**Hand-over note: repeating dispenser, after the visit to the food and water laboratories**

Their technicians fill long rows of vials by hand, often with syrups, solvents and foaming detergents that ordinary air-cushion pipettes dose badly. They want a manual repeating pipettor: fill a disposable syringe tip once, then give out equal doses, one for each press of the thumb.

**Volume and price:** 20,000 handles a year, each sold with one 5 mL tip. Middle of the market; tips are thrown away, so they must be cheap.

**Doses:** from 100 µL to at least 500 µL with the 5 mL tip, in 50 µL steps, and at least 40 doses of 100 µL per fill. The dose must be readable on the handle for each of the family's ten tip sizes. Accuracy to ISO 8655. No more than 0.2 mL may stay in an emptied tip.

**Tip pattern (fixed):** round flange 24 mm across and 3 mm thick. Piston head 7 mm across, with a 4.2 mm neck from 5.4 to 8 mm below its top. Nominal volume in 50 mm of stroke. When empty, the head's top stands 16 mm above the flange's underside. The nozzle must reach 35 mm down an 8 mm vial neck.

**Hand:** handle without tip at most 230 mm long, and 32 mm wide for small hands. At most 120 g with an empty tip. Thumb force at most 25 N with water; fitting, changing and filling a tip at most 15 N. It must survive a 40 N press against its stop, and the same force where the hand braces it.

**Environment:** 4 to 40 °C, wiped with warm water or isopropanol, never autoclaved.

**Our means:** injection moulding with a clean room, a toolroom with milling and turning, printing and assembly. Regular suppliers cover die casting, extrusions, stampings, springs, metal injection moulding, rubber parts and standard hardware.

**Design reasoning**

**A dose in millimetres**

Syrups, solvents and foam rule out an air cushion, so the piston touches the liquid and its travel is the dose. Five millilitres in 50 mm needs 100 mm², a bore of 11.3 mm (100.3 mm²). A 50 µL step is then 0.5 mm of piston travel. A ratchet with 0.5 mm teeth gives that step directly. A friction grip could stop anywhere, but would slip by an amount that depends on the liquid.

Ten settings feed 2 to 11 teeth: 1.0 to 5.5 mm, or 100 to 552 µL.

**Fitting the stroke into 230 mm**

The rack needs 50 mm of teeth and must travel 50 mm. If rack and thumb mechanism stood end to end, the 62 mm by which they now overlap would be added to the length: 206 + 62 = 268 mm, which is too long. So the rack runs in front of the button's rod, and a pawl on the rod reaches out to it.

Filling by pulling up the button also loses. With a full tip the button would stand 50 mm higher, at 256 mm. A separate slider on the front lifts rack, carriage and piston, and the lip's friction holds them there.

**Constant press, variable release**

The dose could be set by a movable stop under the button. At 100 µL the thumb would then feel about 1 mm of feed and could not tell a full press from half of one. I keep the press at 8.5 mm and change the point where the pawl engages.

The pawl slides down inside a drum whose lower rim has ten steps, 0.5 mm apart. Once past the rim, it drops into the rack and drives it until a stop ring lands on the drum. A higher step releases it one tooth sooner. On the way back it slips over the sloping flanks and the rim folds it in.

The drum carries the dose table too: ten columns, and twelve rows for ten tip sizes, behind a window about 44 mm long. A thumb wheel turns it through equal 22-tooth gears. A 3 mm ball, sprung with 3 to 5 N, holds each setting in a V flute.

The ring, nominally 0.6 mm, is chosen from 0.4 to 0.8 mm for each dosing unit, so that the unloaded pawl overreaches by 0.45 mm. I estimate that play and spring-back take 0.16 mm of this with a light tip and 0.4 mm at 15 N on the piston. The pawl should therefore find the same gap with either.

When less than one dose is left, the pawl falls behind the last rack tooth into fixed teeth of the cover. The button stops short and gives no false dose.

**What the thumb feels**

The return spring has 0.8 mm wire, an 8 mm mean diameter and 12 coils: 70,000 × 0.8⁴ / (8 × 8³ × 12) = 0.58 N/mm. Compressed by 9 mm at rest and 17.5 mm at the end, it gives 5 and 10 N. Piston lip and back pressure should add about 11 N with water.

**Taking the tip from the front**

A screwed collar would hold the flange, but it is one more thing to handle at each change. Instead the flange slides sideways into a groove of the foot while the piston's neck enters the carriage's fork. A locking lever then closes on the head, and a humped leaf spring holds it open or shut.

A bowed spring of 0.3 mm strip presses the flange down with about 20 N. That exceeds the 8 to 10 N of drag while filling, so the barrel stays seated. Shoulders over the rim limit a harder pull to 0.25 mm.

**A tip that empties**

The nozzle is 44 mm long and under 6 mm thick below its shoulder, so it enters an 8 mm neck. Its bore alone holds 0.16 mL. With the gaps at floor and lip, a plain piston would leave about 0.23 mL. A 25 mm spike on the piston displaces 0.08 mL of that and brings the tip under the limit. The barrel is PP and the piston HDPE, with a thin lip 0.16 mm over the bore.

**Materials that keep the dose**

- Rack: PPS with 40 % glass. The dose scales with the pitch, so swelling in damp would change it directly.
- Pawl: hardened 420 stainless, because its edge works on glass-filled teeth.
- Drum and button stem: acetal, for sliding and low water uptake. The pawl carrier is ABS.
- Carriage, lever, wheel and button cap: nylon.
- Housing, cover, head and window: polycarbonate, for stiff 2 mm walls and a clear pane.

**Shells, hook and tooling**

The housing is an open channel, so its mould needs only a core and side slides. The cover closes the front and carries guides, slots and half of the drum's bearings. The head, with ribbed grip and finger hook, slides on 8.5 mm and snaps behind two keys of the cover.

At 20,000 a year, moulds pay for all plastic pieces. They ask for draft, even walls and teeth open along the pull. The pawl is metal injection moulded, then drilled, hardened and ground. Leaf springs and stop ring are blanked from strip, pins headed, coil springs wound. Six 2.2 mm tapping screws and the ball are bought.

**Order of assembly**

1. Snap window and flange spring into the housing; drop in detent spring and ball.
2. Pin the pawl and its spring into the carrier, slide on the greased drum, gauge the unit for its ring and lay it in.
3. Build carriage, leaf, lever and rack; add cover and slider. Lay this drive in and tighten the foot screws.
4. Put the wheel into the head, slide the head on and drive its long screw through cover and housing.
5. Add return spring, ring and stem, screw the stem to the carrier, check the feed and snap on the cap.
6. Load the tip and test by weighing.

**Check against the brief**

- Doses: met, 100 to 552 µL nominal in 50 µL steps.
- Doses per fill: met. 50 strokes of 1.0 mm, less one lost at each end, leave 48 for the 40 asked. The highest setting gives 7.
- Dose table: twelve rows give room for ten tip sizes; the printing is still to be laid out and tested for legibility.
- Accuracy to ISO 8655: to be tested.
- Residue: nominally about 0.16 of 0.2 mL. The spare is 0.4 mm of piston travel, so the tolerances up to the slider's stop must be summed.
- Tip pattern: met, drawn to the brief's sizes. Nozzle reach: met, 41 mm are under 6 mm thick and 35 mm are needed.
- Length: met, 206 of 230 mm. Width: met, 29 of 32 mm at the foot.
- Mass: met, 100 of 120 g.
- Thumb force: about 21 N with water, to be tested.
- Other forces: about 13 N to push in a tip, 10 N to fill, 5.5 N at the lever; to be tested.
- 40 N press: at the stop, the drum's flange bears on its pads with about 4 MPa. With a blocked nozzle, up to 33 N reaches the rack (40 N less 7 N of return spring when the pawl first drops in), or 22 MPa on 5 × 0.3 mm of tooth. The cover's fixed teeth see 28 MPa (33 N on 2 × 1.95 × 0.3 mm), about half of polycarbonate's yield. The hook, 22 × 4.3 mm near its root, sees about 10 MPa with 40 N acting 16 mm away. All have margin; the whole path is to be tested.
- 4 to 40 °C, warm water and isopropanol on screwed polycarbonate and ABS: to be tested.
- Solvents in the tip: PP and HDPE suit water and ethanol; stronger solvents are to be tested one by one.
- Cost: not costed; handle and tip need prices before release.

These weak spots stay open; the laboratories have yet to be asked about them. The first dose takes up backlash and is discarded. Between clicks the dose is undefined. With viscous liquids the button must be held down until the flow ends. A stiff tip uses nearly all the overreach. Syrups can exceed 15 N and put the dose a tooth out, so the drive's give must be measured and, if need be, reduced. Just under 2 N at the nozzle rocks the tip (20 N × 9 mm / 103 mm), so it should rest on the vessel's wall only lightly until a firmer seat is worked out.

design.py (build123d, millimetres) builds the pieces and their assembly, and ends with product, the parts list, where each made piece names the folder of its shop programs. Its other words: bodies: what moves as one, the first standing still; joins: how the copies of a body hold; joints: a tree, each at 0 in the pose drawn; after: joints that move first; holds_by: the pair that keeps a setting, or hand, or load; stops: copies that meet at the end of a range; loops: pins that close a linkage; couples: gears, screws, belts and cables; followers: pushed along until they touch; springs: their two ends; order: each copy with the way it comes from, and how far; show: about six seconds of the product at work; stands: false if it is held, hung or bolted down; comes_out: pulls right out; along: threaded on before the wire is fixed; bends: pressed aside as the other moves; yearly: how many are made in a year; spec: the ratings, loads, sizes and flows of such a product. Part 1 of 2:

FILE: design.py
"""Manual repeating pipettor with a filled 5 mL syringe tip.

X runs along the tip from the foot (0) to the button, +Z is the back (hook), -Z the front (levers).
"""
import functools
import math

from build123d import *


WALL, DRAFT, FINE_DRAFT = 2, 1, 0.6
PLAY = 0.15  # on each side of a moulded running fit
AXIS_HEIGHT = 34

# Dosing
STROKE, BUTTON_TRAVEL = 50, 8.5
SETTINGS, SETTING, PITCH = 10, 9, 0.5  # settings 1 to 10 feed 2 to 11 teeth, 100 to 550 uL
FEED = (SETTING + 1) * PITCH

# Outer bodies, in rows: place, half width, back, height of its rounding, front, height of its rounding
FRONT, PARTING = -19, -14
HANDLE = [(0, 14.2, 15.3, 14.5, FRONT, 5), (11, 14.2, 15.3, 14.5, FRONT, 5), (33, 12.8, 14, 13, FRONT, 5),
          (150, 12.8, 14, 12, FRONT, 5), (159, 12.9, 14, 11, -20.8, 6.8), (168, 13.9, 14, 11, -24, 10),
          (172, 14, 14, 11, -24.5, 10.5)]
GRIP = [(85, 12.8, 14, 13, FRONT, 5), (100, 12.9, 15.5, 13.5, FRONT, 5), (115, 13, 17.5, 15, FRONT, 5),
        (140, 13, 20.3, 17, FRONT, 5), (157, 13, 19.3, 15.5, -22, 8)]
HEAD = [(167, 13.8, 18, 12.5, -24, 10), (172, 13.8, 18.3, 10.5, -24, 10), (174.5, 13.3, 18.8, 9, -21.5, 8),
        (176.5, 12.8, 19.2, 8, -17.5, 5), (179, 12.4, 19.5, 6.5, -16, 3.6), (183, 11.9, 19.5, 5, -15.9, 3.5),
        (184.1, 11.4, 19.1, 4.6, -15.4, 3), (184.5, 10.3, 18, 3.6, -14.4, 2.1)]
HEAD_ROOM = [(157, 10.9, 16.6, 11, -28, 8), (168, 10.9, 15.6, 7.5, -23.2, 8), (171.5, 10.85, 16.2, 7.3, -21.7, 7.5),
             (173.7, 10.8, 16.7, 7.3, -19, 6), (177, 10.5, 17.5, 7.3, -15.2, 4), (184, 9.9, 19.2, 7, -12.2, 3)]
HEAD_DRAW = 15  # the head's cores draw at this slant, clear of its grip
HEAD_TOP, HEAD_CEILING = HEAD[-1][0], 182  # the ceiling inside
HOOK_CENTRE, HOOK_R = (168, 30), 16  # the hook's rows stand along this circle; its back faces the finger
HOOK = [(-24, 9, -13, 4, -19, 1), (-18, 10.7, -12.4, 4, -21, 1.5), (-12, 11.1, -13.6, 2.6, -21.8, 1.5),
        (-7, 11.1, -14.2, 1.8, -20, 1.5), (-1.5, 11, -14.2, 1.5, -18.5, 1.4), (5.5, 10.9, -13.6, 1.4, -17.3, 1.4),
        (13.5, 10.7, -13.2, 1.4, -16.8, 1.4), (21.5, 10, -14.3, 1.4, -18.1, 1.4), (26, 8.3, -16, 1.4, -20, 1.4),
        (28.7, 5.3, -17.8, 1.3, -21.3, 1.3), (29.8, 2, -19.4, 0.6, -21.1, 0.6)]
CAP_PLAN = [(0, 10.7), (6.3, 8.8), (8.5, 3), (7.8, -8), (5, -14.8), (0, -16.7)]  # y, z of one side
SADDLE = [(7.6, 13), (7.8, 6), (5.6, -4), (4.9, -12), (4.6, -19)]  # height, z
PADDLE = [(-18, 7.1, 2.2, 1.8, -2.2, 1.8), (-7, 6.8, 2, 1.7, -2, 1.7), (-3, 5.9, 1.9, 1.6, -1.9, 1.6),
          (-1, 3.9, 1.6, 1.3, -1.6, 1.3), (0, 1.5, 0.7, 0.5, -0.7, 0.5)]

# Housing, head and cover
GRIP_START, SEAM_Z, SEAM_X, SEAM_R, TONGUE_L = 88, 3, 169, 3, 1.6
HEAD_SLIDE, TAIL_X = 8.5, 85  # the head slides on, its tail under the housing's back
LAP_X, LAP_Y, LAP_Z = (104, 147), (10.8, 11.85), 1.7  # its lips lie in rebates along the seams
KEY_X, KEY_Y, KEY_T, KEY_H = 94.4, (6.6, 9), 1.8, 0.8  # its bosses snap behind two keys of the cover
GROOVES, GROOVE_X, GROOVE_PITCH, GROOVE_R, GROOVE_DEPTH, GROOVE_END = 13, 112.3, 4.5, 1.4, 0.6, 7.5
FOOT_Z, STEP_X, STEP_Z = -8, 37, -13
SEAT_X, LEDGE_X, SEAT_R, LEDGE_R, FLANGE_GAP = 3, 7.2, 10.2, 6, 0.25  # groove for the classic dispenser-tip flange
FOOT_WINDOW, BACK_WINDOW = 5.5, 21
WINDOW_X, WINDOW_Z, WINDOW_L, WINDOW_H, WINDOW_Y, PANE = 135, -4, 44, 6.8, -10.9, 1.3
WHEEL_SLOT_X, WHEEL_SLOT_W = 176, 17
PANEL_X = 162.5
SCREW_Y, SCREW_D, CLEAR_D, HEAD_BORE, BOSS_D = 7.5, 2.2, 2.4, 4.6, 4.4  # tapping screws 2.2
PILOT_D, HARD_PILOT_D = 1.8, 1.9  # in nylon and ABS, and in PC
FOOT_SCREWS, HEAD_SCREW = (32.5, -8.5, -6.5), (92, -6.7, 0)  # x, seat of the head, face on the housing
HEAD_PILOT = 7  # a screw on the far side draws cover, housing and head together
GUIDE_X, JOURNAL_X, THRUST_X, BRIDGE_X, BRIDGE_T = 99.6, 110.5, 160, 164.7, 3  # cross walls
BRIDGE = [(x, 10.7, 15.4, 11, FRONT, 3) for x in (THRUST_X, SEAM_X + 4)]
SLOT_W, LEVER_SLOT_END = 4.8, 70

# Drum, wheel and detent; the drum's cup, bore, journals and flutes run in silicone grease
DRUM_R, DRUM_BORE_R, FLANGE_R, STAR_R = 9.7, 8.15, 10.75, 8.2
CAM_X, GEAR_X, GEAR_T, CUP_X, CUP_R = 105.85, 168, 3.5, 145, 4.7
MODULE, TEETH, BACKLASH = 0.6, 22, 0.3  # the bearings' play takes up to 0.2 of it
WHEEL_Z, WHEEL_R, WHEEL_X, WHEEL_T, PIVOT_D = -MODULE * TEETH, 6.6, 177.5, 4, 2.4
BALL_X, BALL_D, NOTCH_R, NOTCH_FLOOR, NOTCH_SLOPE, POCKET_Z = 165.3, 3, 7.05, 0.6, 35, 14.4
BALL_Z = NOTCH_R + (BALL_D - NOTCH_FLOOR * math.sin(math.radians(NOTCH_SLOPE))) / 2 / math.cos(math.radians(NOTCH_SLOPE))
NEST_Z = BALL_Z + 1  # the ball nests in its spring's end, which keeps it in place until the drum is in
TABLE_ROWS = 12

# Button and pawl
RING_X, RING_D, RING_BORE = GEAR_X + GEAR_T + BUTTON_TRAVEL, 11.2, 7.1  # the stop ring
RING_T = 0.6  # 0.4 to 0.8, read off a gauge on the dosing unit, so that the unloaded pawl overreaches by 0.45
STEM_D, STEM_X, STEM_L, NOSE_L, CAP_X = 12, RING_X + RING_T, 21.5, 12, 198.3
BEAD_X, BEAD, FINGER_W, FINGER_L = STEM_L - 1.6, 0.35, 4.5, 4.8  # the cap snaps on two fingers, and pulls off
STEM_BORE_R, FINGER_T, SPIGOT_L = 4.1, 1, 7  # the cap's spigot steadies it in the stem
ROD_D, ROD_FLATS, CARRIER_W, PAD_R, BLADE_W, BLADE_BACK = 6.2, 4.4, 6, 7.78, 3.6, 1.2
PAWL_X, PAWL_Z, PAWL_T, PAWL_W, EYE_R, EYE_D = 121, -3.6, 1.5, 11.6, 2.9, 2.1
PIN_D, PIN_HOLE, PIN_POINT = 2, 1.98, 0.4  # the point lifts the lever against its leaf
PAWL_PIN, LEVER_PIN = (6, 2), (9.6, 1.2)  # length of the pin, and of the knurl that bites into one cheek
PAWL_EDGE = [(EYE_R, EYE_R, 2.8), (-2, EYE_R, 2.5), (-4, 0, 0.8), (-17, 0, 1.5), (-17.7, -5.3, 0), (-15.7, -3.2, 0.8),
             (-11, -3.2, 0.8), (-10, -4.45, 0.5), (-8.68, -4.45, 0.3), (-8.18, -EYE_R, 0.5),
             (EYE_R, -EYE_R, 2.8)]  # x, z, radius
PAWL_SPRING_X, PAWL_SPRING_Z = -7.5, 3.5

# Coil springs: wire, outside diameter, active coils, free length, fitted length
RETURN_SPRING = (0.8, 8.8, 12, 44, RING_X - CUP_X)
PAWL_SPRING = (0.3, 3, 8, 9.5, PAWL_SPRING_Z - PAWL_Z)
DETENT_SPRING = (0.35, 2.9, 6, 7.3, POCKET_Z - NEST_Z)

# Carriage, rack, slider and lever, with the tip filled
SOCKET_X = 19 + STROKE
CARRIAGE_W, CARRIAGE_BACK, FIN_W = 9.8, 6.4, 2
SKID_L, SKID_W, SKID_H = 3, 5, 0.2  # behind the fork; on the housing's guide it keeps a dose from tilting the carriage
RACK_X, RACK_W, RACK_TOP, RACK_BOTTOM = 88, 7.2, -11.6, -14.5
TOOTH_X, TOOTH_Z, TOOTH_DEPTH, TOOTH_LAND, TOOTH_W = 95.3, -10.1, 0.3, 0.07, 5
LOCK_Z = -10.9  # the cover's fixed teeth, which stop the pawl when less than a dose is left
SLIDER_X, SLIDER_LUG, SLIDER_SEAT = 158, (-7, 2.5), -12.7
LEVER_X, LEVER_Z, LEVER_END, LEVER_T, LEVER_ANGLE, LEVER_OPEN = 5.8, -3.5, (-27.6, -24.8), 4, 46, 58
KEEL_X, KEEL_Z, KEEL_T, KEEL_W = (-10.6, -4), -10.8, 1.5, 9.2  # from the pivot; the cover's rails keep it shut
HUB_R, HEEL_THROW, HEEL_R, HEEL_ANGLE = 2.4, 6, 1.2, 11.5  # shut and open, the heel is this far past a leaf's hump
CLICK_Z, CLICK_L, CLICK_W, CLICK_T, CLICK_R = 3.6, 21.2, 6.8, 0.5, 2  # that leaf
HUMP_ANGLE, HUMP_FLANK = 25, 0.6
CLICK_FLAT = CLICK_L / 2 - Vector(HUMP_FLANK, 2 * CLICK_R + CLICK_T).rotate(Axis.Z, -HUMP_ANGLE).X

BORE, BARREL_R, BARREL_L, NOZZLE_L, TIP_FLANGE_R, TIP_FLANGE_T = 11.3, 6.7, 59, 44, 12, 3
TIP_OUT = 15  # toward the front, until the flange leaves its seat
DISH_R, DISH_DEPTH = 9.7, 0.3  # the flange spring's heels click into the flange's dish
THROAT_R, FLOOR_CONE, SPIKE_L = 1.6, 0.8, 25  # the piston's face and spike fill floor and nozzle
PISTON_L, PISTON_HEAD_R, NECK_R, NECK, LIP_PRESS = 74.8, 3.5, 2.1, (-8, -5.4), 0.08

# Flange spring: a horseshoe bent to a bow, whose feet and crown bear on the upper ledge
LEAF_T, LEAF_R, LEAF_TILT, LEAF_BEND = 0.3, 1.2, 12, 25.5
LEAF_X, LEAF_Z = 5.02, 2.7  # where its bend begins; a tip lifts the heels by 0.7
LEG_Y, LEG_L, BACK_L, CROWN_W, TAB_Y, TAB_SPAN, TAB_L = (4.9, 9.2), 10.3, 8.3, 1.5, 11.25, (-4.8, -2.4), 1.3
LEAF_FRONT = [(LEG_Y[0], 0), (LEG_Y[0], -LEG_L), (LEG_Y[1], -LEG_L), (LEG_Y[1], TAB_SPAN[0]), (TAB_Y, TAB_SPAN[0]),
              (TAB_Y, TAB_SPAN[1]), (LEG_Y[1], TAB_SPAN[1]), (LEG_Y[1], 0)]  # one half, before the bend
LEAF_BACK = [(LEG_Y[1], 0), (LEG_Y[1], BACK_L - 3.2), (LEG_Y[1] - 3.2, BACK_L), (0, BACK_L), (0, BACK_L - CROWN_W),
             (LEG_Y[0] - 0.5, BACK_L - CROWN_W), (LEG_Y[0], BACK_L - CROWN_W - 0.5), (LEG_Y[0], 0)]  # and behind it


def outline(half, back, shoulder, front, chin):
    """Control points of a section's back, side, front and other side.

    The sides lean by the draft; back and front are the squarer the less they rise."""
    ends = []
    for tip, rise in ((back, shoulder), (front, -chin)):
        square = min(max(1 - abs(rise) / half, 0), 0.8)
        side = [(1, 0)] + [(u + (1 - u) * square, v + (1.02 - v) * square) for u, v in ((1, 0.45), (0.765, 0.9), (0.295, 1.2))]
        side = [(u, tip - rise + v * rise) for u, v in side]
        side = [(u * (half - v * math.tan(math.radians(DRAFT))), v) for u, v in side]
        ends.append(side + [(-u, v) for u, v in side[::-1]])
    return [ends[0], [ends[0][-1], ends[1][-1]], ends[1][::-1], [ends[1][0], ends[0][0]]]


def handles(points, steps):
    """Cubic spans through the points, which join smoothly and never overshoot them."""
    rates = [(b - a) / h for a, b, h in zip(points, points[1:], steps)]
    inner = [Vector([min((p + q) / 2, 3 * p, 3 * q, key=abs) * (p * q > 0) for p, q in zip(a, b)])
             for a, b in zip(rates, rates[1:])]
    slopes = [rates[0], *inner, rates[-1]]
    return [[a, a + p * h / 3, b - q * h / 3, b] for a, b, p, q, h in zip(points, points[1:], slopes, slopes[1:], steps)]


def body(rows, plane=Plane.YZ.offset):
    """A smooth loft through the rows; plane gives each row's plane from its place."""
    steps = [math.dist(a, b) for a, b in zip(rows, rows[1:])]
    rings = [[[plane(at).from_local_coords(p) for p in edge] for edge in outline(*sizes)] for at, *sizes in rows]
    faces = [Face(Wire([Edge.make_bezier(*edge) for edge in ring])) for ring in (rings[0], rings[-1])]
    for edges in zip(*rings):
        faces += map(Face.make_bezier_surface, zip(*[handles(points, steps) for points in zip(*edges)]))
    return Solid(Shell(faces))


def inset(rows, wall):
    return [(x, half - wall, back - wall, shoulder - wall, front + wall, chin - wall)
            for x, half, back, shoulder, front, chin in rows]


@functools.cache
def handle():
    return body(HANDLE)


@functools.cache
def channel(wall=WALL):
    """The room in the housing, open to the front and at both ends."""
    rows = [(*row[:4], -40, 5) for row in inset(HANDLE, wall)]
    return body([(-3, *rows[0][1:]), *rows[1:-1], (175, *rows[-1][1:])])


@functools.cache
def head_zone():
    """What the orange head takes of the handle, seen from the side."""
    with BuildPart() as zone:
        with BuildSketch(Plane.XZ) as side:
            Polygon((GRIP_START, SEAM_Z), (SEAM_X - 1, SEAM_Z), (SEAM_X + 1, -40), (220, -40), (220, 60),
                    (GRIP_START - 2, 60), align=None)
            fillet([v for v in side.vertices() if abs(v.Y - SEAM_Z) < 0.1], SEAM_R)
        extrude(amount=40, both=True)
    return zone.part


@functools.cache
def foot_mouth():
    """The open front of the foot, where the tip goes in."""
    with BuildPart() as mouth:
        with BuildSketch(Plane.XZ):
            with BuildLine():
                Polyline((STEP_X + 9, FRONT - 2), (STEP_X + 9, -40), (-30, -40), (-30, FOOT_Z), (12, FOOT_Z))
                Spline((12, FOOT_Z), (25, -11.3), (STEP_X - 1, STEP_Z), tangents=((1, 0), (1, -0.05)))
                Line((STEP_X - 1, STEP_Z), (STEP_X - 0.5, -16))
                Spline((STEP_X - 0.5, -16), (STEP_X + 3.5, FRONT), (STEP_X + 9, FRONT - 2), tangents=((0.2, -1), (1, -0.3)))
            make_face()
        extrude(amount=40, both=True)
    return mouth.part


def wall(x, y, z, draft=FINE_DRAFT):
    """A block between the limits x and y at height z[0], which widens by the draft on its way to z[1]."""
    grow = 2 * abs(z[1] - z[0]) * math.tan(math.radians(draft))
    return Solid.make_loft([Pos(sum(x) / 2, sum(y) / 2, at) * Wire.make_rect(abs(x[1] - x[0]) + g, abs(y[1] - y[0]) + g)
                            for at, g in zip(z, (0, grow))], ruled=True)


def post(x, y, z, d, draft=FINE_DRAFT):
    """A round post or hole of diameter d at height z[0], which widens by the draft on its way to z[1]."""
    high = z[1] - z[0]
    plane = Plane((x, y, z[0]), z_dir=(0, 0, high))
    return Solid.make_cone(d / 2, d / 2 + abs(high) * math.tan(math.radians(draft)), abs(high), plane)


def rod(x, r, z=0):
    """A cylinder along X."""
    return Solid.make_cylinder(r, x[1] - x[0], Plane((x[0], 0, z), x_dir=(0, 0.6, 0.8), z_dir=(1, 0, 0)))


def pair(shape):
    return [shape, shape.mirror(Plane.XZ)]


def cradle(x, r):
    """A round seat on the axis with a drafted way in from the front."""
    return [rod(x, r), wall(x, (-r, r), (0, -25))]


def taper(length):
    return length * math.tan(math.radians(FINE_DRAFT))


def window_opening(depth):
    """The bevelled opening in the side wall, from its inner face at the origin outward by depth."""
    with BuildPart() as opening:
        for y, grow in ((0.6, -0.9), (-depth, 1.5 * depth)):
            with BuildSketch(Plane.XZ.offset(-y)):
                RectangleRounded(WINDOW_L + grow, WINDOW_H + grow, 0.8)
        loft(ruled=True)
    return opening.part


def rebate():
    """Room in both side walls for the head's lips."""
    return wall((LAP_X[0] - 0.5, LAP_X[1] + HEAD_SLIDE + 0.2), (-LAP_Y[1] - 0.1, LAP_Y[1] + 0.1), (LAP_Z - PLAY, SEAM_Z + 1))


def saw_teeth(first, count, crest, base):
    """The outline of a row of teeth whose steep flanks face the button."""
    flanks, root = [first + k * PITCH for k in range(count)], crest - TOOTH_DEPTH
    points = [p for x in flanks for p in ((x - PITCH, root), (x - TOOTH_LAND, crest), (x, crest))]
    return [(first - PITCH, base), (flanks[-1], base), *points[::-1]]


def gear():
    """Involute teeth of 20 degrees, one of them on the sketch's -Y."""
    pitch_r, pressure = MODULE * TEETH / 2, math.radians(20)
    base_r, root_r, tip_r = pitch_r * math.cos(pressure), pitch_r - 1.25 * MODULE, pitch_r + MODULE
    half = (math.pi * MODULE - BACKLASH) / (4 * pitch_r) + math.tan(pressure) - pressure
    radii = [base_r + (tip_r - base_r) * k / 4 for k in range(5)]
    turns = [half - math.tan(a) + a for a in (math.acos(base_r / r) for r in radii)]
    flank = [(r * math.cos(t), r * math.sin(t)) for r, t in zip(radii, turns)]
    with BuildSketch(mode=Mode.PRIVATE) as tooth:
        with BuildLine():
            Spline(flank)
            Line(flank[-1], (flank[-1][0], 0))
            Polyline(flank[0], (root_r - 0.2, flank[0][1]), (root_r - 0.2, 0))
            mirror(about=Plane.XZ)
        make_face()
    with BuildSketch(mode=Mode.PRIVATE) as wheel:
        Circle(root_r)
        with PolarLocations(0, TEETH, start_angle=-90):
            add(tooth.sketch)
    return wheel.sketch


def make_housing():
    (post_x, _, post_z), (lug_x, _, lug_z) = FOOT_SCREWS, HEAD_SCREW
    bridge = wall((BRIDGE_X, BRIDGE_X + BRIDGE_T - 0.3), (-16, 16), (PARTING, 16))
    with BuildPart() as ribs:
        # Ledges of the flange groove, and shoulders over the flange's rim, which also place the spring
        add(wall((-1, SEAT_X), (-16, 16), (PARTING, 17), 0))
        add(wall((LEDGE_X, LEDGE_X + 2.8), (-16, 16), (17, PARTING), -FINE_DRAFT))
        shoulder = (SEAT_X + TIP_FLANGE_T + FLANGE_GAP, LEDGE_X + 1)
        add(pair(wall(shoulder, (LEG_Y[1] + 0.25, 16), (LEAF_Z + TAB_SPAN[1] + 0.2, 12))))
        add(cradle((-2, SEAT_X + 1), SEAT_R) + cradle((LEDGE_X - 1, LEDGE_X + 4), LEDGE_R), mode=Mode.SUBTRACT)
        # Carriage guide, screw posts and lugs, the carrier's guide and the drum's thrust pads
        add(pair(wall((LEDGE_X + 2, TAIL_X - 0.6), (FIN_W / 2 + PLAY, 2.4), (CARRIAGE_BACK + 2 * PLAY, 16))))
        add(pair(post(post_x, SCREW_Y, (post_z, 12), BOSS_D)))
        add(pair(wall((post_x - 0.6, post_x + 0.6), (SCREW_Y + 1.5, 14), (post_z + 1, 12))))
        add(pair(wall((lug_x - 3, GUIDE_X + 1), (SCREW_Y - BOSS_D / 2, 14), (lug_z, SEAM_Z + 1))))
        way = wall((GUIDE_X - 1, GUIDE_X + 3), (-BLADE_W / 2 - PLAY, BLADE_W / 2 + PLAY), (BLADE_BACK + 0.1, -6))
        add(wall((GUIDE_X, GUIDE_X + 2), (-14, 14), (-4.5, SEAM_Z + 1)) - way)
        pad = wall((THRUST_X - 2, THRUST_X + 3.5), (DRUM_R + PLAY + 0.05, 14), (-5, SEAM_Z + 1))
        add(pair(pad - wall((THRUST_X, THRUST_X + 2.2), (0, 15), (-6, SEAM_Z + 2), 0)))
        add(pair(wall((BRIDGE_X + 1.5, SEAM_X + 2), (10.2, 15), (PARTING, SEAM_Z + 1))))
        add(bridge.cut(*cradle((THRUST_X, SEAM_X), STAR_R + PLAY)))
        add(pair(post(post_x, SCREW_Y, (post_z + 10.5, post_z - 1), HARD_PILOT_D - 0.15)), mode=Mode.SUBTRACT)
        add(post(lug_x, SCREW_Y, (SEAM_Z + 2, lug_z - 1), CLEAR_D - 0.1), mode=Mode.SUBTRACT)
        keyway = wall((KEY_X, KEY_X + KEY_T), (KEY_Y[0] - PLAY, KEY_Y[1] + PLAY), (SEAM_Z + 2, lug_z - 1))
        add(pair(keyway), mode=Mode.SUBTRACT)
    # Arch over the drum's neck, with the detent's pocket and a collar for the head
    with BuildPart() as arch:
        add(wall((BRIDGE_X + 1, SEAM_X + TONGUE_L), (-16, 16), (PARTING, 16)) - body(inset(BRIDGE, 1.3)))
        add([bridge, post(BALL_X, 0, (STAR_R - 1, 16), BALL_D + 2.3)])
        add(body(BRIDGE), mode=Mode.INTERSECT)
        add(cradle((THRUST_X, SEAM_X), STAR_R + PLAY), mode=Mode.SUBTRACT)
        add(post(BALL_X, 0, (POCKET_Z, 5), BALL_D + 0.15), mode=Mode.SUBTRACT)
    with BuildPart() as windows:
        with Locations((SEAT_X + FOOT_WINDOW / 2, 0, 0)):
            Box(FOOT_WINDOW, 40, FOOT_WINDOW)
            Box(FOOT_WINDOW, BACK_WINDOW, 20, align=(Align.CENTER, Align.CENTER, Align.MIN))
        add(channel(WALL + 0.2), mode=Mode.SUBTRACT)
        add(Pos(WINDOW_X, WINDOW_Y, WINDOW_Z) * window_opening(3))
        add(wall((-4, 0), (-20, 20), (FOOT_Z, 20)))  # draft of the end face
        with BuildSketch(Plane.XY.offset(SEAM_Z - 1.5)):  # the legend's flat runs on into the flare
            Polygon((PANEL_X - 5, -13.2), (PANEL_X, -12.8), (PANEL_X + 2, -15), (PANEL_X - 5, -15), align=None)
        extrude(amount=25, dir=(0, -0.02, -1))
    with BuildPart() as housing:
        add(handle())
        add([head_zone(), foot_mouth()], mode=Mode.SUBTRACT)
        add(channel() - ribs.part, mode=Mode.SUBTRACT)
        add([windows.part, rebate()], mode=Mode.SUBTRACT)
        # The groove's lead-in, for the flange and for the spring's tabs
        add(wall((SEAT_X, LEDGE_X - 0.7), (-12.2, 12.2), (FOOT_Z + 1.8, FOOT_Z - 1), 22), mode=Mode.SUBTRACT)
        add(arch.part)
    return housing.part


def make_front_cover():
    floor, rail, slot = FRONT - 7, RACK_BOTTOM - 0.1, (-SLOT_W / 2, SLOT_W / 2)
    (tube_x, tube_seat, tube_face), (lug_x, lug_seat, lug_face) = HEAD_SCREW, FOOT_SCREWS
    top, tongue = (BRIDGE_X, BRIDGE_X + BRIDGE_T), (-20.85, -22)
    # Rails, rack guides, cradles and the screw's tube
    with BuildPart() as ribs:
        add(wall((STEP_X - 2, SLIDER_X + 4), (-3.8, 3.8), (rail, floor)))
        add(wall((STEP_X - 2, STEP_X + 2.5), (-14, 14), (rail, floor)))
        add(wall((SLIDER_X - 12, SLIDER_X + 4.5), (-9, 9), (FRONT + WALL + 0.1, floor)))
        add(pair(wall((RACK_X + 4, THRUST_X - 2), (RACK_W / 2 + PLAY, 5), (RACK_TOP - 0.5, floor))))
        for x, r in ((JOURNAL_X, DRUM_R - taper(THRUST_X - JOURNAL_X)), (THRUST_X - 2.7, DRUM_R)):
            add(pair(wall((x, x + 1.7), (RACK_W / 2 + 0.4, 8.3), (-5, floor)) - rod((x - 1, x + 3), r + PLAY)))
        add(wall(top, (-14, 14), (PARTING, floor)))
        add(wall((BRIDGE_X + 1, SEAM_X + 2), (-2.5, 2.5), (tongue[0], floor), 0))
        add(wall(top, (-6.5, 6.5), (-4.5, floor)) - rod((THRUST_X, SEAM_X), STAR_R + PLAY))
        add(post(tube_x, SCREW_Y, (tube_face, floor), BOSS_D + 0.2))
        add(post(tube_x, SCREW_Y, (tube_seat + 1.4, floor), HEAD_BORE + 1.8))
        add(pair(wall((KEY_X - 1, KEY_X + KEY_T + 1), KEY_Y, (tube_face, floor))))
        add(pair(wall((TOOTH_X - 1, TOOTH_X + 7), (RACK_W / 2 + 0.25, KEY_Y[0] + 0.2), (LOCK_Z - 0.5, floor))))
    # The keys that lock the head, and the fixed teeth beside the rack
    with BuildPart() as catches:
        with BuildSketch(Plane.XZ.offset(KEY_Y[0])):
            low, high = KEY_X + 0.05, KEY_X + KEY_T - 0.05
            Polygon((low, tube_face), (high, tube_face), (high, SEAM_Z - 0.1), (low + 0.4, SEAM_Z + KEY_H),
                    (low, SEAM_Z + KEY_H), align=None)
        extrude(amount=KEY_Y[1] - KEY_Y[0])
        with BuildSketch(Plane.XZ.offset(RACK_W / 2 + 0.25)):
            Polygon(*saw_teeth(TOOTH_X + PITCH + 0.1, SETTINGS + 2, LOCK_Z, LOCK_Z - 0.5), align=None)
        extrude(amount=(PAWL_W - RACK_W) / 2)
    # A lug that reaches into the foot for its screw
    with BuildPart() as lug:
        add(wall((lug_x - 2.6, STEP_X + 1.4), (SCREW_Y - 2.2, SCREW_Y + 2.8), (lug_face, -16)))
        add(wall((lug_x - 4, STEP_X - 0.9), (0, 14), (lug_seat, floor)), mode=Mode.SUBTRACT)
        add(post(lug_x, SCREW_Y, (lug_seat - 1, lug_face + 1), CLEAR_D), mode=Mode.SUBTRACT)
    with BuildPart() as openings:
        # Slots for lever and slider, and the slider's channel in the flare
        add(wall((STEP_X - 3, LEVER_SLOT_END), slot, (floor, PARTING)))
        add(wall((SLIDER_X - STROKE + SLIDER_LUG[0], SLIDER_X + SLIDER_LUG[1]), slot, (floor, PARTING)))
        add(wall((SLIDER_X - 14, SLIDER_X + 2.8), (-7.3, 7.3), (FRONT - 0.05, floor), 5))
        # Ramp for the lever's keel, groove for the rack's screw, the screw's well and the wheel's lower bearing
        with BuildSketch(Plane.XZ):
            Polygon((STEP_X - 2, rail - 1.6), (STEP_X + 3, rail + 0.4), (STEP_X - 2, rail + 0.4), align=None)
        extrude(amount=KEEL_W / 2 + 0.4, both=True)
        add(wall((LEVER_SLOT_END - 1, SLIDER_X - STROKE), slot, (FRONT + WALL + 0.2, PARTING)))
        add(post(tube_x, SCREW_Y, (tube_seat, floor), HEAD_BORE - 0.2))
        add(post(tube_x, SCREW_Y, (tube_seat - 1, 1), CLEAR_D - 0.1))
        add(rod((BRIDGE_X - 1, SEAM_X), PIVOT_D / 2 + 0.1, WHEEL_Z))
    with BuildPart() as cover:
        add(handle())
        add([head_zone(), foot_mouth(), wall((-5, 180), (-20, 20), (1, 20), 0)], mode=Mode.SUBTRACT)
        add(wall((-5, STEP_X - 1), (-20, 20), (5, floor), 0), mode=Mode.SUBTRACT)
        add(channel(WALL + 0.1), mode=Mode.INTERSECT)
        room = [(x, half + 1.2, *rest) for x, half, *rest in inset(HANDLE[2:], WALL)]
        add(body(room) - ribs.part, mode=Mode.SUBTRACT)
        add(openings.part, mode=Mode.SUBTRACT)
        add(wall((BRIDGE_X + 1, SEAM_X + TONGUE_L), (-2.5, 2.5), tongue, 0))  # tongue under the head's lip
        add(pair(lug.part) + pair(catches.part))
    return cover.part


def hook_plane(along):
    out = Vector(math.cos(along / HOOK_R), 0, math.sin(along / HOOK_R))
    return Plane((HOOK_CENTRE[0], 0, HOOK_CENTRE[1]), x_dir=(0, 1, 0), z_dir=out.cross(Vector(0, 1, 0)))


def finger_grooves():
    """Round grooves across the grip's back, which run out on the sides."""
    centres = body(inset(GRIP + HEAD[:2], GROOVE_DEPTH - GROOVE_R))
    for k in range(GROOVES):
        crown = centres.intersect(Plane.YZ.offset(GROOVE_X + k * GROOVE_PITCH)).edges().sort_by(Axis.Z)[-1]
        line = [p for p in crown.positions([j / 14 for j in range(15)]) if p.Z > GROOVE_END + 2.5]
        ends = [(p.X, p.Y + math.copysign(0.4, p.Y), GROOVE_END - 1) for p in (crown @ 0, crown @ 1)]
        path = Edge.make_spline([ends[0], *line, ends[1]])
        yield Solid.sweep(Face(Wire.make_circle(GROOVE_R, Plane(path @ 0, x_dir=(1, 0, 0), z_dir=path % 0))), path)


def slanted(x, y, z):
    """A place in the head, turned to the way that its cores draw."""
    return Location((x, y, z), (0, -HEAD_DRAW, 0))


def pivot(end, play=0):
    """The wheel's upper pivot, a cone that suits that slant."""
    return Pos(end, 0, 0) * Rot(0, 90, 0) * post(0, 0, (0, -2), PIVOT_D - 0.6 + 2 * play, HEAD_DRAW + 1)


def make_head(drilled=True):
    screw_x, lean = HEAD_SCREW[0], math.tan(math.radians(HEAD_DRAW + DRAFT))
    with BuildPart() as room:
        add(body(inset(GRIP[:-1], WALL) + HEAD_ROOM))
        # The ceiling, which rises into the hook's root, the drum's lower cradle and the bosses for screw and keys
        with BuildSketch(Plane.XZ):
            Polygon((HEAD_CEILING, -30), (HEAD_CEILING, 14), (HEAD_CEILING + 2.5, 24), (190, 24), (190, -30), align=None)
        extrude(amount=20, both=True, mode=Mode.SUBTRACT)
        seat = rod((JOURNAL_X - 3, JOURNAL_X + 5), DRUM_R - taper(THRUST_X - JOURNAL_X - 8) + PLAY)
        add(slanted(JOURNAL_X + 2, 0, SEAM_Z) * wall((0, 1.3), (-14, 14), (-2, 18)) - seat, mode=Mode.SUBTRACT)
        bosses = pair(wall((TAIL_X, KEY_X), (SCREW_Y - BOSS_D / 2, 14), (SEAM_Z - 1, 16)))
        for boss, start in zip(bosses, (screw_x - BOSS_D / 2, KEY_X - 1.4)):
            add(boss & slanted(start, 0, SEAM_Z) * wall((0, 12), (-15, 15), (-5, 16)), mode=Mode.SUBTRACT)
    # The tail's tongue, and the lips along the seams
    with BuildPart() as tail:
        with BuildSketch(Plane.XZ):
            Polygon((TAIL_X + 4 * lean, 8), (screw_x - 2, 8), (screw_x - 2, 14), (TAIL_X - 2 * lean, 14), align=None)
        extrude(amount=10, both=True)
        add(channel(WALL + 0.05) + (channel(WALL / 2) & head_zone()), mode=Mode.INTERSECT)
        add(channel(WALL + 1.5), mode=Mode.SUBTRACT)
    with BuildPart() as lip:
        add(wall((LAP_X[0] - 3, LAP_X[1]), LAP_Y, (LAP_Z, 9)))
        add(slanted(LAP_X[0], 0, LAP_Z) * wall((-9, 0), (0, 15), (12, -2)), mode=Mode.SUBTRACT)
        add(body(inset(GRIP, WALL / 2)), mode=Mode.INTERSECT)
    with BuildPart() as openings:
        with BuildSketch(slanted((WHEEL_SLOT_X + HEAD_CEILING) / 2 - 0.8, 0, -13)):
            RectangleRounded(HEAD_CEILING - WHEEL_SLOT_X + 0.4, WHEEL_SLOT_W, 0.8)
        extrude(amount=-10, taper=-DRAFT)
        # The wheel's flat seat and socket
        add(wall((HEAD_CEILING - 2, HEAD_CEILING), (-WHEEL_R - 1, WHEEL_R + 1), (-10, -17), 0))
        add(Pos(0, 0, WHEEL_Z) * pivot(HEAD_CEILING + 1.4, 0.05))
    with BuildPart() as head:
        add(body(GRIP + HEAD))
        add(body(HOOK, hook_plane))
        add(head_zone(), mode=Mode.INTERSECT)
        add(room.part, mode=Mode.SUBTRACT)
        add([tail.part, *pair(lip.part)])
        add(openings.part, mode=Mode.SUBTRACT)
        add(rod((HEAD_CEILING - 1, HEAD_TOP + 1), STEM_D / 2 + PLAY), mode=Mode.SUBTRACT)
        if drilled:
            with Locations((screw_x, SCREW_Y, SEAM_Z)):
                Cylinder(HARD_PILOT_D / 2, 2 * HEAD_PILOT, mode=Mode.SUBTRACT)
        add(list(finger_grooves()), mode=Mode.SUBTRACT)
    return head.part


def make_window():
    with BuildPart() as window:
        add(window_opening(PANE))
        Box(WINDOW_L - 0.2, 2 * PANE, WINDOW_H + 1, mode=Mode.INTERSECT)
        Box(WINDOW_L + 2, 2, 20, align=(Align.CENTER, Align.MIN, Align.CENTER), mode=Mode.SUBTRACT)
        # A barb at each end catches behind the wall
        with BuildSketch(Plane.XY.offset(-2.8)):
            end = WINDOW_L / 2
            Polygon((end - 1.4, -0.2), (end - 0.1, -0.2), (end - 0.1, 0.15), (end + 0.4, 0.15), (end + 0.4, 0.4),
                    (end - 0.4, 1.1), (end - 1.4, 1.1), align=None)
            mirror(about=Plane.YZ)
        extrude(amount=3)
    return window.part


def make_drum():
    """Table drum with step cam, spring cup, detent star and gear; origin under its flange."""
    cam, cup, star, sector = CAM_X - THRUST_X, CUP_X - THRUST_X, GEAR_X - THRUST_X, 360 / SETTINGS
    rules = [WINDOW_X - THRUST_X + (k / TABLE_ROWS - 0.5) * (WINDOW_L - 6) for k in range(TABLE_ROWS + 1)]
    # Each step of the rim lets the pawl out one tooth sooner
    with BuildPart() as steps:
        for k in range(1, SETTINGS):
            with BuildSketch(Plane.YZ.offset(cam - 1)):
                middle = -90 + (k + 1 - SETTING) * sector
                Polygon((0, 0), *[Vector(12, 0).rotate(Axis.Z, middle + s * sector / 2) for s in (-1, 1)], align=None)
            extrude(amount=1 + k * PITCH)
    with BuildPart() as drum:
        with BuildSketch():
            Polygon((cam, DRUM_BORE_R), (0, DRUM_BORE_R - taper(-cam)), (0, CUP_R + 1.4),
                    (cup - 2, CUP_R + 1.4 - taper(2 - cup)), (cup - 2, ROD_D / 2 + PLAY), (cup, ROD_D / 2 + PLAY),
                    (cup, CUP_R - 0.15), (star + GEAR_T, CUP_R + 0.15), (star + GEAR_T, CUP_R + 1), (star, CUP_R + 1),
                    (star, STAR_R - taper(star)), (2, STAR_R), (2, FLANGE_R), (0, FLANGE_R), (0, DRUM_R),
                    (cam, DRUM_R - taper(-cam)), align=None)
            with Locations([(x, DRUM_R - taper(-x)) for x in rules]):  # rules between the table's rows
                Rectangle(0.25, 0.25, rotation=45, mode=Mode.SUBTRACT)
        revolve(axis=Axis.X)
        add(steps.part, mode=Mode.SUBTRACT)
        # One V flute of the detent for each setting, and the gear
        floor = NOTCH_FLOOR / 2
        rise = (2.4 - floor) * math.tan(math.radians(NOTCH_SLOPE))
        with BuildSketch(Plane.YZ.offset(2)), PolarLocations(NOTCH_R + taper(BALL_X - THRUST_X - 2), SETTINGS, start_angle=90):
            Polygon((0, -floor), (rise, -2.4), (2, -2.4), (2, 2.4), (rise, 2.4), (0, floor), align=None)
        extrude(amount=star - 2, taper=-FINE_DRAFT, mode=Mode.SUBTRACT)
        with BuildSketch(Plane.YZ.offset(star)):
            add(gear())
            Circle(CUP_R + 0.5, mode=Mode.SUBTRACT)
        extrude(amount=GEAR_T)
    return drum.part


def make_wheel():
    """Selector wheel with its gear and pivots; origin under the gear."""
    with BuildPart() as wheel:
        with BuildSketch(Plane.YZ.offset(GEAR_T)):
            add(gear(), rotation=180 / TEETH)
        extrude(amount=0.4 - GEAR_T)
        add(Rot(0, 90, 0) * post(0, 0, (0, GEAR_T + 1), MODULE * (TEETH - 3), 55), mode=Mode.INTERSECT)  # leads into the mesh
        with BuildSketch(Plane.YZ.offset(WHEEL_X - GEAR_X)) as rim:
            RegularPolygon(WHEEL_R, SETTINGS)
            fillet(rim.vertices(), 3)
        extrude(amount=WHEEL_T)
        fillet([e for f in wheel.faces().filter_by(Axis.X).sort_by(Axis.X)[-2:] for e in f.edges()], 0.6)
        add(rod((-0.1, HEAD_CEILING - GEAR_X - 0.3), 1.8))
        add([rod((-4.5, 0), PIVOT_D / 2), pivot(HEAD_CEILING - GEAR_X + 1.1)])
        chamfer(wheel.edges().sort_by(Axis.X)[0], 0.8)  # the point finds its bearing before the teeth meet
    return wheel.part


def bead(play):
    """The outline of a snap finger's end, from its top down."""
    r, crest = STEM_D / 2 + play, STEM_D / 2 + BEAD - play / 2
    return [(STEM_L, r - 0.1), (BEAD_X + 0.7, crest), (BEAD_X, crest), (BEAD_X - 0.4, r), (STEM_L - 4, r)]


def make_button_cap():
    """Origin on the axis, in its underside."""
    depth = STEM_X + STEM_L - CAP_X
    with BuildPart() as cap:
        for x, shrink in ((0, 1), (9, 0.88)):
            with BuildSketch(Plane.YZ.offset(x)):
                with BuildLine():
                    Spline([(y * shrink, z * shrink) for y, z in CAP_PLAN], tangents=((1, 0), (-1, 0)), tangent_scalars=(1, 1))
                    mirror(about=Plane.YZ)
                make_face()
        loft(ruled=True)
        with BuildSketch(Plane.XZ.offset(-12)):
            with BuildLine():
                Spline(SADDLE)
                Polyline(SADDLE[0], (12, SADDLE[0][1]), (12, SADDLE[-1][1]), SADDLE[-1])
            make_face()
        extrude(amount=24, dir=(0, -1, 0), mode=Mode.SUBTRACT)
        fillet(cap.faces().sort_by(Axis.X)[-1].edges(), 2.2)
        fillet(cap.faces().sort_by(Axis.X)[0].edges(), 0.7)
        # Socket with a groove, a key and a hollow spigot, and a pocket that keeps the walls even
        with BuildSketch(Plane.XY.shift_origin((STEM_X - CAP_X, 0, 0))):
            Polygon(*bead(0.08), (STEM_L - 4, 0), (STEM_L, 0), align=None)
        revolve(axis=Axis.X, mode=Mode.SUBTRACT)
        with Locations((depth, STEM_D / 2 - 1, 0)):
            Box(4, 3, 1.8)
        add(Rot(0, 90, 0) * post(11, 0, (3, -1), 6.5, 3), mode=Mode.SUBTRACT)
        add(Rot(0, 90, 0) * post(0, 0, (-SPIGOT_L, depth + 0.2), 2 * (STEM_BORE_R + taper(STEM_L - depth - SPIGOT_L) - 0.08)))
        add(Rot(0, 90, 0) * post(0, 0, (depth + 0.4, -SPIGOT_L - 1), 5.6), mode=Mode.SUBTRACT)
    return cap.part


def stem_slits():
    """They free the snap fingers, and take the cap's key."""
    return [*pair(Pos(STEM_L, FINGER_W / 2 + 0.5, 0) * Box(2 * FINGER_L, 1, 40, mode=Mode.PRIVATE)),
            Pos(STEM_L, 10, 0) * Box(4.4, 20, 2, mode=Mode.PRIVATE)]


def make_button_stem():
    """Origin on the shoulder that takes the stop ring."""
    r, nose, root = STEM_D / 2, RETURN_SPRING[1] / 2 - RETURN_SPRING[0] - 0.2, STEM_L - FINGER_L
    with BuildPart() as barbs:
        with BuildSketch():
            Polygon(*bead(0)[:-1], (BEAD_X - 1, r - 0.5), (STEM_L, r - 0.5), align=None)
        revolve(axis=Axis.X)
        Box(2 * STEM_L, FINGER_W + 1, 20, mode=Mode.INTERSECT)
    with BuildPart() as stem:
        with BuildSketch():
            Polygon((STEM_L, r - 0.1), (STEM_L - 4, r), (0, r - taper(STEM_L - 4)), (0, nose),
                    (-NOSE_L - 3, nose - taper(NOSE_L + 3)), (-NOSE_L - 3, CLEAR_D / 2), (2 - NOSE_L, CLEAR_D / 2),
                    (2 - NOSE_L, HEAD_BORE / 2 - 0.1), (2, HEAD_BORE / 2 + 0.05), (2, STEM_BORE_R),
                    (root - 1.5, STEM_BORE_R + taper(root - 1.5)), (root - 0.5, r - FINGER_T - taper(FINGER_L + 0.5)),
                    (STEM_L, r - FINGER_T), align=None)
        revolve(axis=Axis.X)
        add(barbs.part)
        add(stem_slits(), mode=Mode.SUBTRACT)
        with Locations((-NOSE_L - 2, 0, 0)):  # fork over the carrier's flats
            Box(4, ROD_FLATS + 0.2, 10, mode=Mode.SUBTRACT)
    return stem.part


def make_stop_ring():
    """Seats the return spring, and lands on the drum at the end of the stroke."""
    with BuildPart() as ring:
        with BuildSketch():
            Circle(RING_D / 2)
            Circle(RING_BORE / 2, mode=Mode.SUBTRACT)
        extrude(amount=RING_T)
    return ring.part


def make_pawl_carrier():
    """Origin on the axis, level with the pawl's pin."""
    # A flatted rod, pads that run in the drum, a blade that keeps it from turning, and cheeks for the pawl
    shoulder, top, blade = CUP_X - 2 - PAWL_X, STEM_X - NOSE_L - PAWL_X, GUIDE_X - PAWL_X
    with BuildPart() as carrier:
        add(rod((shoulder - 1, top), ROD_D / 2))
        Box(200, ROD_FLATS, 20, mode=Mode.INTERSECT)
        chamfer(carrier.faces().sort_by(Axis.X)[-1].edges().filter_by(GeomType.LINE), 0.5)
        add(rod((-1.5, 5), PAD_R) & wall((-2, 6), (-CARRIER_W / 2, CARRIER_W / 2), (-9, 0), 0))
        add(rod((-1.5, 5), PAD_R) & wall((-2, 6), (-BLADE_W / 2, BLADE_W / 2), (0, 9), 0))
        with BuildSketch(Plane.XZ):
            Polygon((blade, -2.5), (-14, -2.5), (4, -5), (shoulder, -5), (shoulder, 5), (-9, 5), (-9, BLADE_BACK),
                    (blade, BLADE_BACK), align=None)
        extrude(amount=BLADE_W / 2, both=True)
        with BuildSketch(Plane.XZ):
            with Locations((-2.75, -0.75)):
                RectangleRounded(15.5, 11.5, 1)
        extrude(amount=CARRIER_W / 2, both=True)
        add(wall((PAWL_SPRING_X, 3.4), (-PAWL_T / 2 - 0.1, PAWL_T / 2 + 0.1), (2.5, -8)), mode=Mode.SUBTRACT)
        add(wall((-20, PAWL_SPRING_X), (-PAWL_T / 2 - 0.15, PAWL_T / 2 + 0.15), (-2.5, -8)), mode=Mode.SUBTRACT)
        add(post(PAWL_SPRING_X, 0, (PAWL_SPRING_Z, -8), PAWL_SPRING[1] + 0.2), mode=Mode.SUBTRACT)
        with Locations(Plane.XZ), Locations((0, PAWL_Z)):
            Cylinder(PIN_HOLE / 2, 10, mode=Mode.SUBTRACT)
        add(Rot(0, 90, 0) * post(0, 0, (top - 8.5, top + 1), PILOT_D - 0.15), mode=Mode.SUBTRACT)
    return carrier.part


def make_pawl(stock=0):
    """Flat on XY, origin at its pivot. The lobe's steep back lets the wide tooth fall square into the rack."""
    corners = [(x - stock * (k in (3, 4)), y - stock * (k == 4), r) for k, (x, y, r) in enumerate(PAWL_EDGE)]
    with BuildPart() as pawl:
        with BuildSketch() as edge:
            Polygon(*[(x, y) for x, y, _ in corners], align=None)
            for x, y, r in corners:
                if r:
                    fillet(edge.vertices().sort_by_distance((x, y))[0], r)
            Circle(EYE_D / 2 - stock, mode=Mode.SUBTRACT)
        extrude(amount=PAWL_T / 2, both=True)
        with BuildSketch():
            add(edge.sketch)
            with Locations((corners[5][0], -EYE_R + 0.5)):
                Rectangle(4, 4, align=Align.MAX, mode=Mode.INTERSECT)
        extrude(amount=PAWL_W / 2, both=True)
    return pawl.part


def make_carriage():
    """Origin on the axis at the top of the piston's head."""
    half, inner, screw = CARRIAGE_W / 2, RACK_W / 2, RACK_X - SOCKET_X
    start, end, floor = NECK[0] + 0.07, screw + 1.2, PISTON_HEAD_R + 0.05
    leaf, leaf_w = (LEVER_X - CLICK_L / 2 - PLAY, LEVER_X + CLICK_L / 2 + PLAY), (-CLICK_W / 2 - 0.1, CLICK_W / 2 + 0.1)
    with BuildPart() as carriage:
        add(wall((start + 0.2, end), (0.2 - half, half - 0.2), (RACK_BOTTOM, CARRIAGE_BACK)))
        add(wall((NECK[1] - 0.05, end + 1), (-inner, inner), (floor, -16)), mode=Mode.SUBTRACT)
        add(cradle((start - 1, NECK[1] + 1), NECK_R + 0.05), mode=Mode.SUBTRACT)
        # The rack's boss, the guide fin with its skid, and the seat of the lever's leaf
        add(wall((screw - 0.6, screw + 0.6), (-inner - 0.5, inner + 0.5), (RACK_TOP, floor + 1)))
        add(post(screw, 0, (RACK_TOP, CARRIAGE_BACK), BOSS_D))
        add(post(screw, 0, (RACK_TOP + 10, RACK_TOP - 1), PILOT_D - 0.15), mode=Mode.SUBTRACT)
        add(wall((start + 1, end - 1), (-FIN_W / 2, FIN_W / 2), (CARRIAGE_BACK + 2.5, CARRIAGE_BACK - 1), 0))
        add(wall((start + 1, start + 1 + SKID_L), (-SKID_W / 2, SKID_W / 2), (CARRIAGE_BACK + SKID_H, CARRIAGE_BACK - 1), 0))
        add(wall(leaf, leaf_w, (CLICK_Z + CLICK_T, floor - 0.1), 0), mode=Mode.SUBTRACT)
        add(wall((leaf[0] + 1, leaf[1] - 1), leaf_w, (CLICK_Z + CLICK_T + 1, floor), 0), mode=Mode.SUBTRACT)
        # The fork is pointed, so that it finds the piston's neck; with no tip in, the cheeks stop the lever's keel
        stop = LEVER_Z + KEEL_Z + KEEL_T + 0.45
        with BuildSketch(Plane.XZ):
            Polygon((start - 1, -10), (start - 1, -20), (LEVER_X + 9, -20), (LEVER_X + 7.3, stop + 1), (0, stop + 1), (-2, stop),
                    (NECK[1] - 0.2, stop), (start + 1.5, -14), (start + 0.9, -14), align=None)
        extrude(amount=10, both=True, mode=Mode.SUBTRACT)
        with Locations(Plane.XZ), Locations((LEVER_X, LEVER_Z)):
            Cylinder(PIN_HOLE / 2, 12, mode=Mode.SUBTRACT)
    return carriage.part


def make_lever_spring():
    """Its ends lie on XY, and its hump points to -Z."""
    with BuildPart() as leaf:
        with BuildSketch(Plane.XZ):
            with BuildLine():
                end = PolarLine((-CLICK_L / 2, CLICK_T / 2), CLICK_FLAT, 0)
                for angle, length in ((-HUMP_ANGLE, HUMP_FLANK), (2 * HUMP_ANGLE, HUMP_FLANK), (-HUMP_ANGLE, CLICK_FLAT)):
                    arc = JernArc(end @ 1, end % 1, CLICK_R + CLICK_T / 2, angle)
                    end = PolarLine(arc @ 1, length, direction=arc % 1)
            trace(line_width=CLICK_T)
        extrude(amount=CLICK_W / 2, both=True)
    return leaf.part


def make_rack():
    """Origin on the axis, over its lower screw."""
    # Its end stops the open lever. Behind the last tooth the pawl falls through to the cover's fixed teeth
    slider, keel = SLIDER_X - RACK_X, Vector(KEEL_X[1], KEEL_Z).rotate(Axis.Z, LEVER_OPEN)
    with BuildPart() as rack:
        add(wall((SOCKET_X + LEVER_X + keel.X - RACK_X, slider + 3.5), (-RACK_W / 2, RACK_W / 2), (RACK_BOTTOM, RACK_TOP),
                 -FINE_DRAFT))
        with BuildSketch(Plane.XZ):
            Polygon(*saw_teeth(TOOTH_X - RACK_X, round(STROKE / PITCH) + 1, TOOTH_Z, RACK_TOP), align=None)
        extrude(amount=TOOTH_W / 2, both=True)
        with Locations((0, 0, RACK_TOP), (slider, 0, RACK_TOP)):
            Hole(CLEAR_D / 2)
        add(post(slider, 0, (SLIDER_SEAT, TOOTH_Z), HEAD_BORE), mode=Mode.SUBTRACT)
    return rack.part


def paddle():
    """A finger tab along X with its round end at the origin."""
    return body(PADDLE)


def make_slider():
    """Origin on the axis, over its screw."""
    base = FRONT - 0.2
    with BuildPart() as slider:
        with BuildSketch(Plane.XY.offset(base)) as plate:
            with Locations((-5.25, 0)):
                Rectangle(15.5, 13.5)
            fillet(plate.vertices().group_by(Axis.X)[0], 6)
            fillet(plate.vertices().group_by(Axis.X)[-1], 1.8)
        extrude(amount=-3.3)
        fillet(slider.faces().sort_by(Axis.Z)[0].edges(), 1.7)
        add(Pos(0, 0, -AXIS_HEIGHT) * Rot(0, 90, 0) * paddle())
        split(bisect_by=Plane.XY.offset(base), keep=Keep.BOTTOM)
        # Lug that runs in the slot and meets its ends
        add(wall(SLIDER_LUG, (PLAY - SLOT_W / 2, SLOT_W / 2 - PLAY), (base - 1, RACK_BOTTOM), -FINE_DRAFT))
        add(wall((SLIDER_LUG[0] + 1.3, -2.3), (-1, 1), (base, RACK_BOTTOM + 1)), mode=Mode.SUBTRACT)
        add(post(0, 0, (base - 4, RACK_BOTTOM + 1), PILOT_D - 0.15), mode=Mode.SUBTRACT)
    return slider.part

def make_lever():
    """Closed, origin at its pivot."""
    end, along = Vector(LEVER_END), Vector(-1, 0).rotate(Axis.Z, LEVER_ANGLE)
    across, jaw = along.rotate(Axis.Z, 90), -PISTON_HEAD_R - LEVER_Z
    with BuildPart() as lever:
        add(Pos(end.X, 0, end.Y) * Rot(0, 180 - LEVER_ANGLE, 0) * paddle())
        split(bisect_by=Plane.XY.offset(FRONT - 1.4 - LEVER_Z), keep=Keep.BOTTOM)
        # Hub, heel and keel, on an arm with the jaw that closes on the piston's head
        with BuildLine(mode=Mode.PRIVATE):
            heel = CenterArc((0, 0), HEEL_THROW, 90 - LEVER_OPEN + HEEL_ANGLE, LEVER_OPEN - 2 * HEEL_ANGLE)
        with BuildSketch(Plane.XZ):
            SlotArc(heel, 2 * HEEL_R)
            Circle(HUB_R)
        extrude(amount=CLICK_W / 2, both=True, taper=FINE_DRAFT)
        with BuildSketch(Plane.XZ), Locations((KEEL_X[0], KEEL_Z)):
            Rectangle(KEEL_X[1] - KEEL_X[0], KEEL_T, align=Align.MIN)
        extrude(amount=KEEL_W / 2, both=True, taper=FINE_DRAFT)
        with BuildSketch(Plane.XZ):
            Polygon(heel @ 0, heel @ 1, (-3.5, jaw), (-9.8, jaw), (-9.8, jaw - 3.2), end - along * 8 - across * 1.8,
                    end - along * 8 + across * 1.8, (KEEL_X[0], KEEL_Z + 0.4), (KEEL_X[1] - 0.5, KEEL_Z + 0.4), (2, -1),
                    align=None)
        extrude(amount=LEVER_T / 2, both=True)
        with Locations(Plane.XZ):
            Cylinder(PIN_D / 2 + 0.1, CLICK_W, mode=Mode.SUBTRACT)
    return lever.part


def make_tip_barrel():
    """Origin under its flange."""
    r, end, dish = BORE / 2, -BARREL_L - NOZZLE_L, TIP_FLANGE_T - DISH_DEPTH
    with BuildPart() as barrel:
        with BuildSketch() as half:
            Polygon((dish, r + 0.3), (dish, DISH_R), (TIP_FLANGE_T, DISH_R + 0.5), (TIP_FLANGE_T, TIP_FLANGE_R - 0.5),
                    (TIP_FLANGE_T - 0.5, TIP_FLANGE_R), (0, TIP_FLANGE_R), (0, BARREL_R + 0.1), (-BARREL_L - 1, BARREL_R),
                    (-BARREL_L - 2.3, 2.9), (end, 1.3), (end, 0.5), (-BARREL_L - FLOOR_CONE, THROAT_R), (-BARREL_L, r),
                    (TIP_FLANGE_T - 1, r), align=None)
            fillet(half.vertices().sort_by_distance((-BARREL_L - 1, BARREL_R))[0], 1.5)
        revolve(axis=Axis.X)
        # Ribs that centre it in the foot
        for turn in (45, 135):
            with BuildSketch(Plane.XY.rotated((turn, 0, 0))):
                Polygon((1, BARREL_R - 0.5), (1, SEAT_R - 0.05), (-1, SEAT_R - 0.1), (-7, BARREL_R - 0.5), align=None)
                mirror(about=Plane.XZ)
            extrude(amount=0.5, both=True)
        # Graduation, one tick a millilitre
        with BuildSketch(Plane.XZ.rotated((22, 0, 0)).offset(BARREL_R - 0.15)):
            zero = SOCKET_X - STROKE - PISTON_L - SEAT_X + 0.5
            with Locations((zero + STROKE / 2, 0)):
                Rectangle(STROKE, 0.4)
        extrude(amount=1, dir=(0, -1, 0), mode=Mode.SUBTRACT)
        with BuildSketch(Plane.XY.rotated((21, 0, 0))), Locations([(zero + k * STROKE / 5, -BARREL_R - 0.4) for k in range(6)]):
            Rectangle(0.4, 1)
        revolve(axis=Axis.X, revolution_arc=25, mode=Mode.SUBTRACT)
    return barrel.part


def make_tip_piston():
    """Origin at the top of its head."""
    lip, guide, r, x, nose = BORE / 2 + LIP_PRESS, BORE / 2 - 0.2, PISTON_HEAD_R, -PISTON_L, -PISTON_L - FLOOR_CONE
    with BuildPart() as piston:
        with BuildSketch(Plane.YZ), PolarLocations(0, 4):
            Polygon((0, -0.8), (4.5, -0.65), (4.5, 0.65), (0, 0.8), align=None)
        extrude(amount=x + 2.5)
        with BuildSketch():
            Polygon((NECK[0] - 1.5, 0), (NECK[0] - 1.5, r - 0.3), (-15, 4.6), (-15, 6), (1, 6), (1, 0), align=None)
        revolve(axis=Axis.X, mode=Mode.SUBTRACT)
        # Grooved head, guide disc, and the face with its spike and sealing lip
        with BuildSketch():
            Polygon((0, 0), (-0.1, r - 0.3), (-0.4, r), (-1.8, r), (-1.85, NECK_R), (-3.35, NECK_R), (-3.4, r), (NECK[1], r),
                    (NECK[1], NECK_R), (NECK[0], NECK_R), (NECK[0], r), (NECK[0] - 2, r), (NECK[0] - 2.1, 0), align=None)
            Polygon((x + 7.2, 0), (x + 7.4, guide), (x + 8.6, guide), (x + 8.8, 0), align=None)
            Polygon((nose - SPIKE_L, 0), (nose - SPIKE_L, 0.65), (nose, THROAT_R - 0.3), (x - 0.25, lip - 1.7),
                    (x + 2.2, guide - 1.3), (x + 2.2, guide - 0.8), (x, lip - 0.7), (x, lip), (x + 0.2, lip), (x + 2.2, guide),
                    (x + 3.2, guide), (x + 3.4, 0), align=None)
        revolve(axis=Axis.X)
    return piston.part
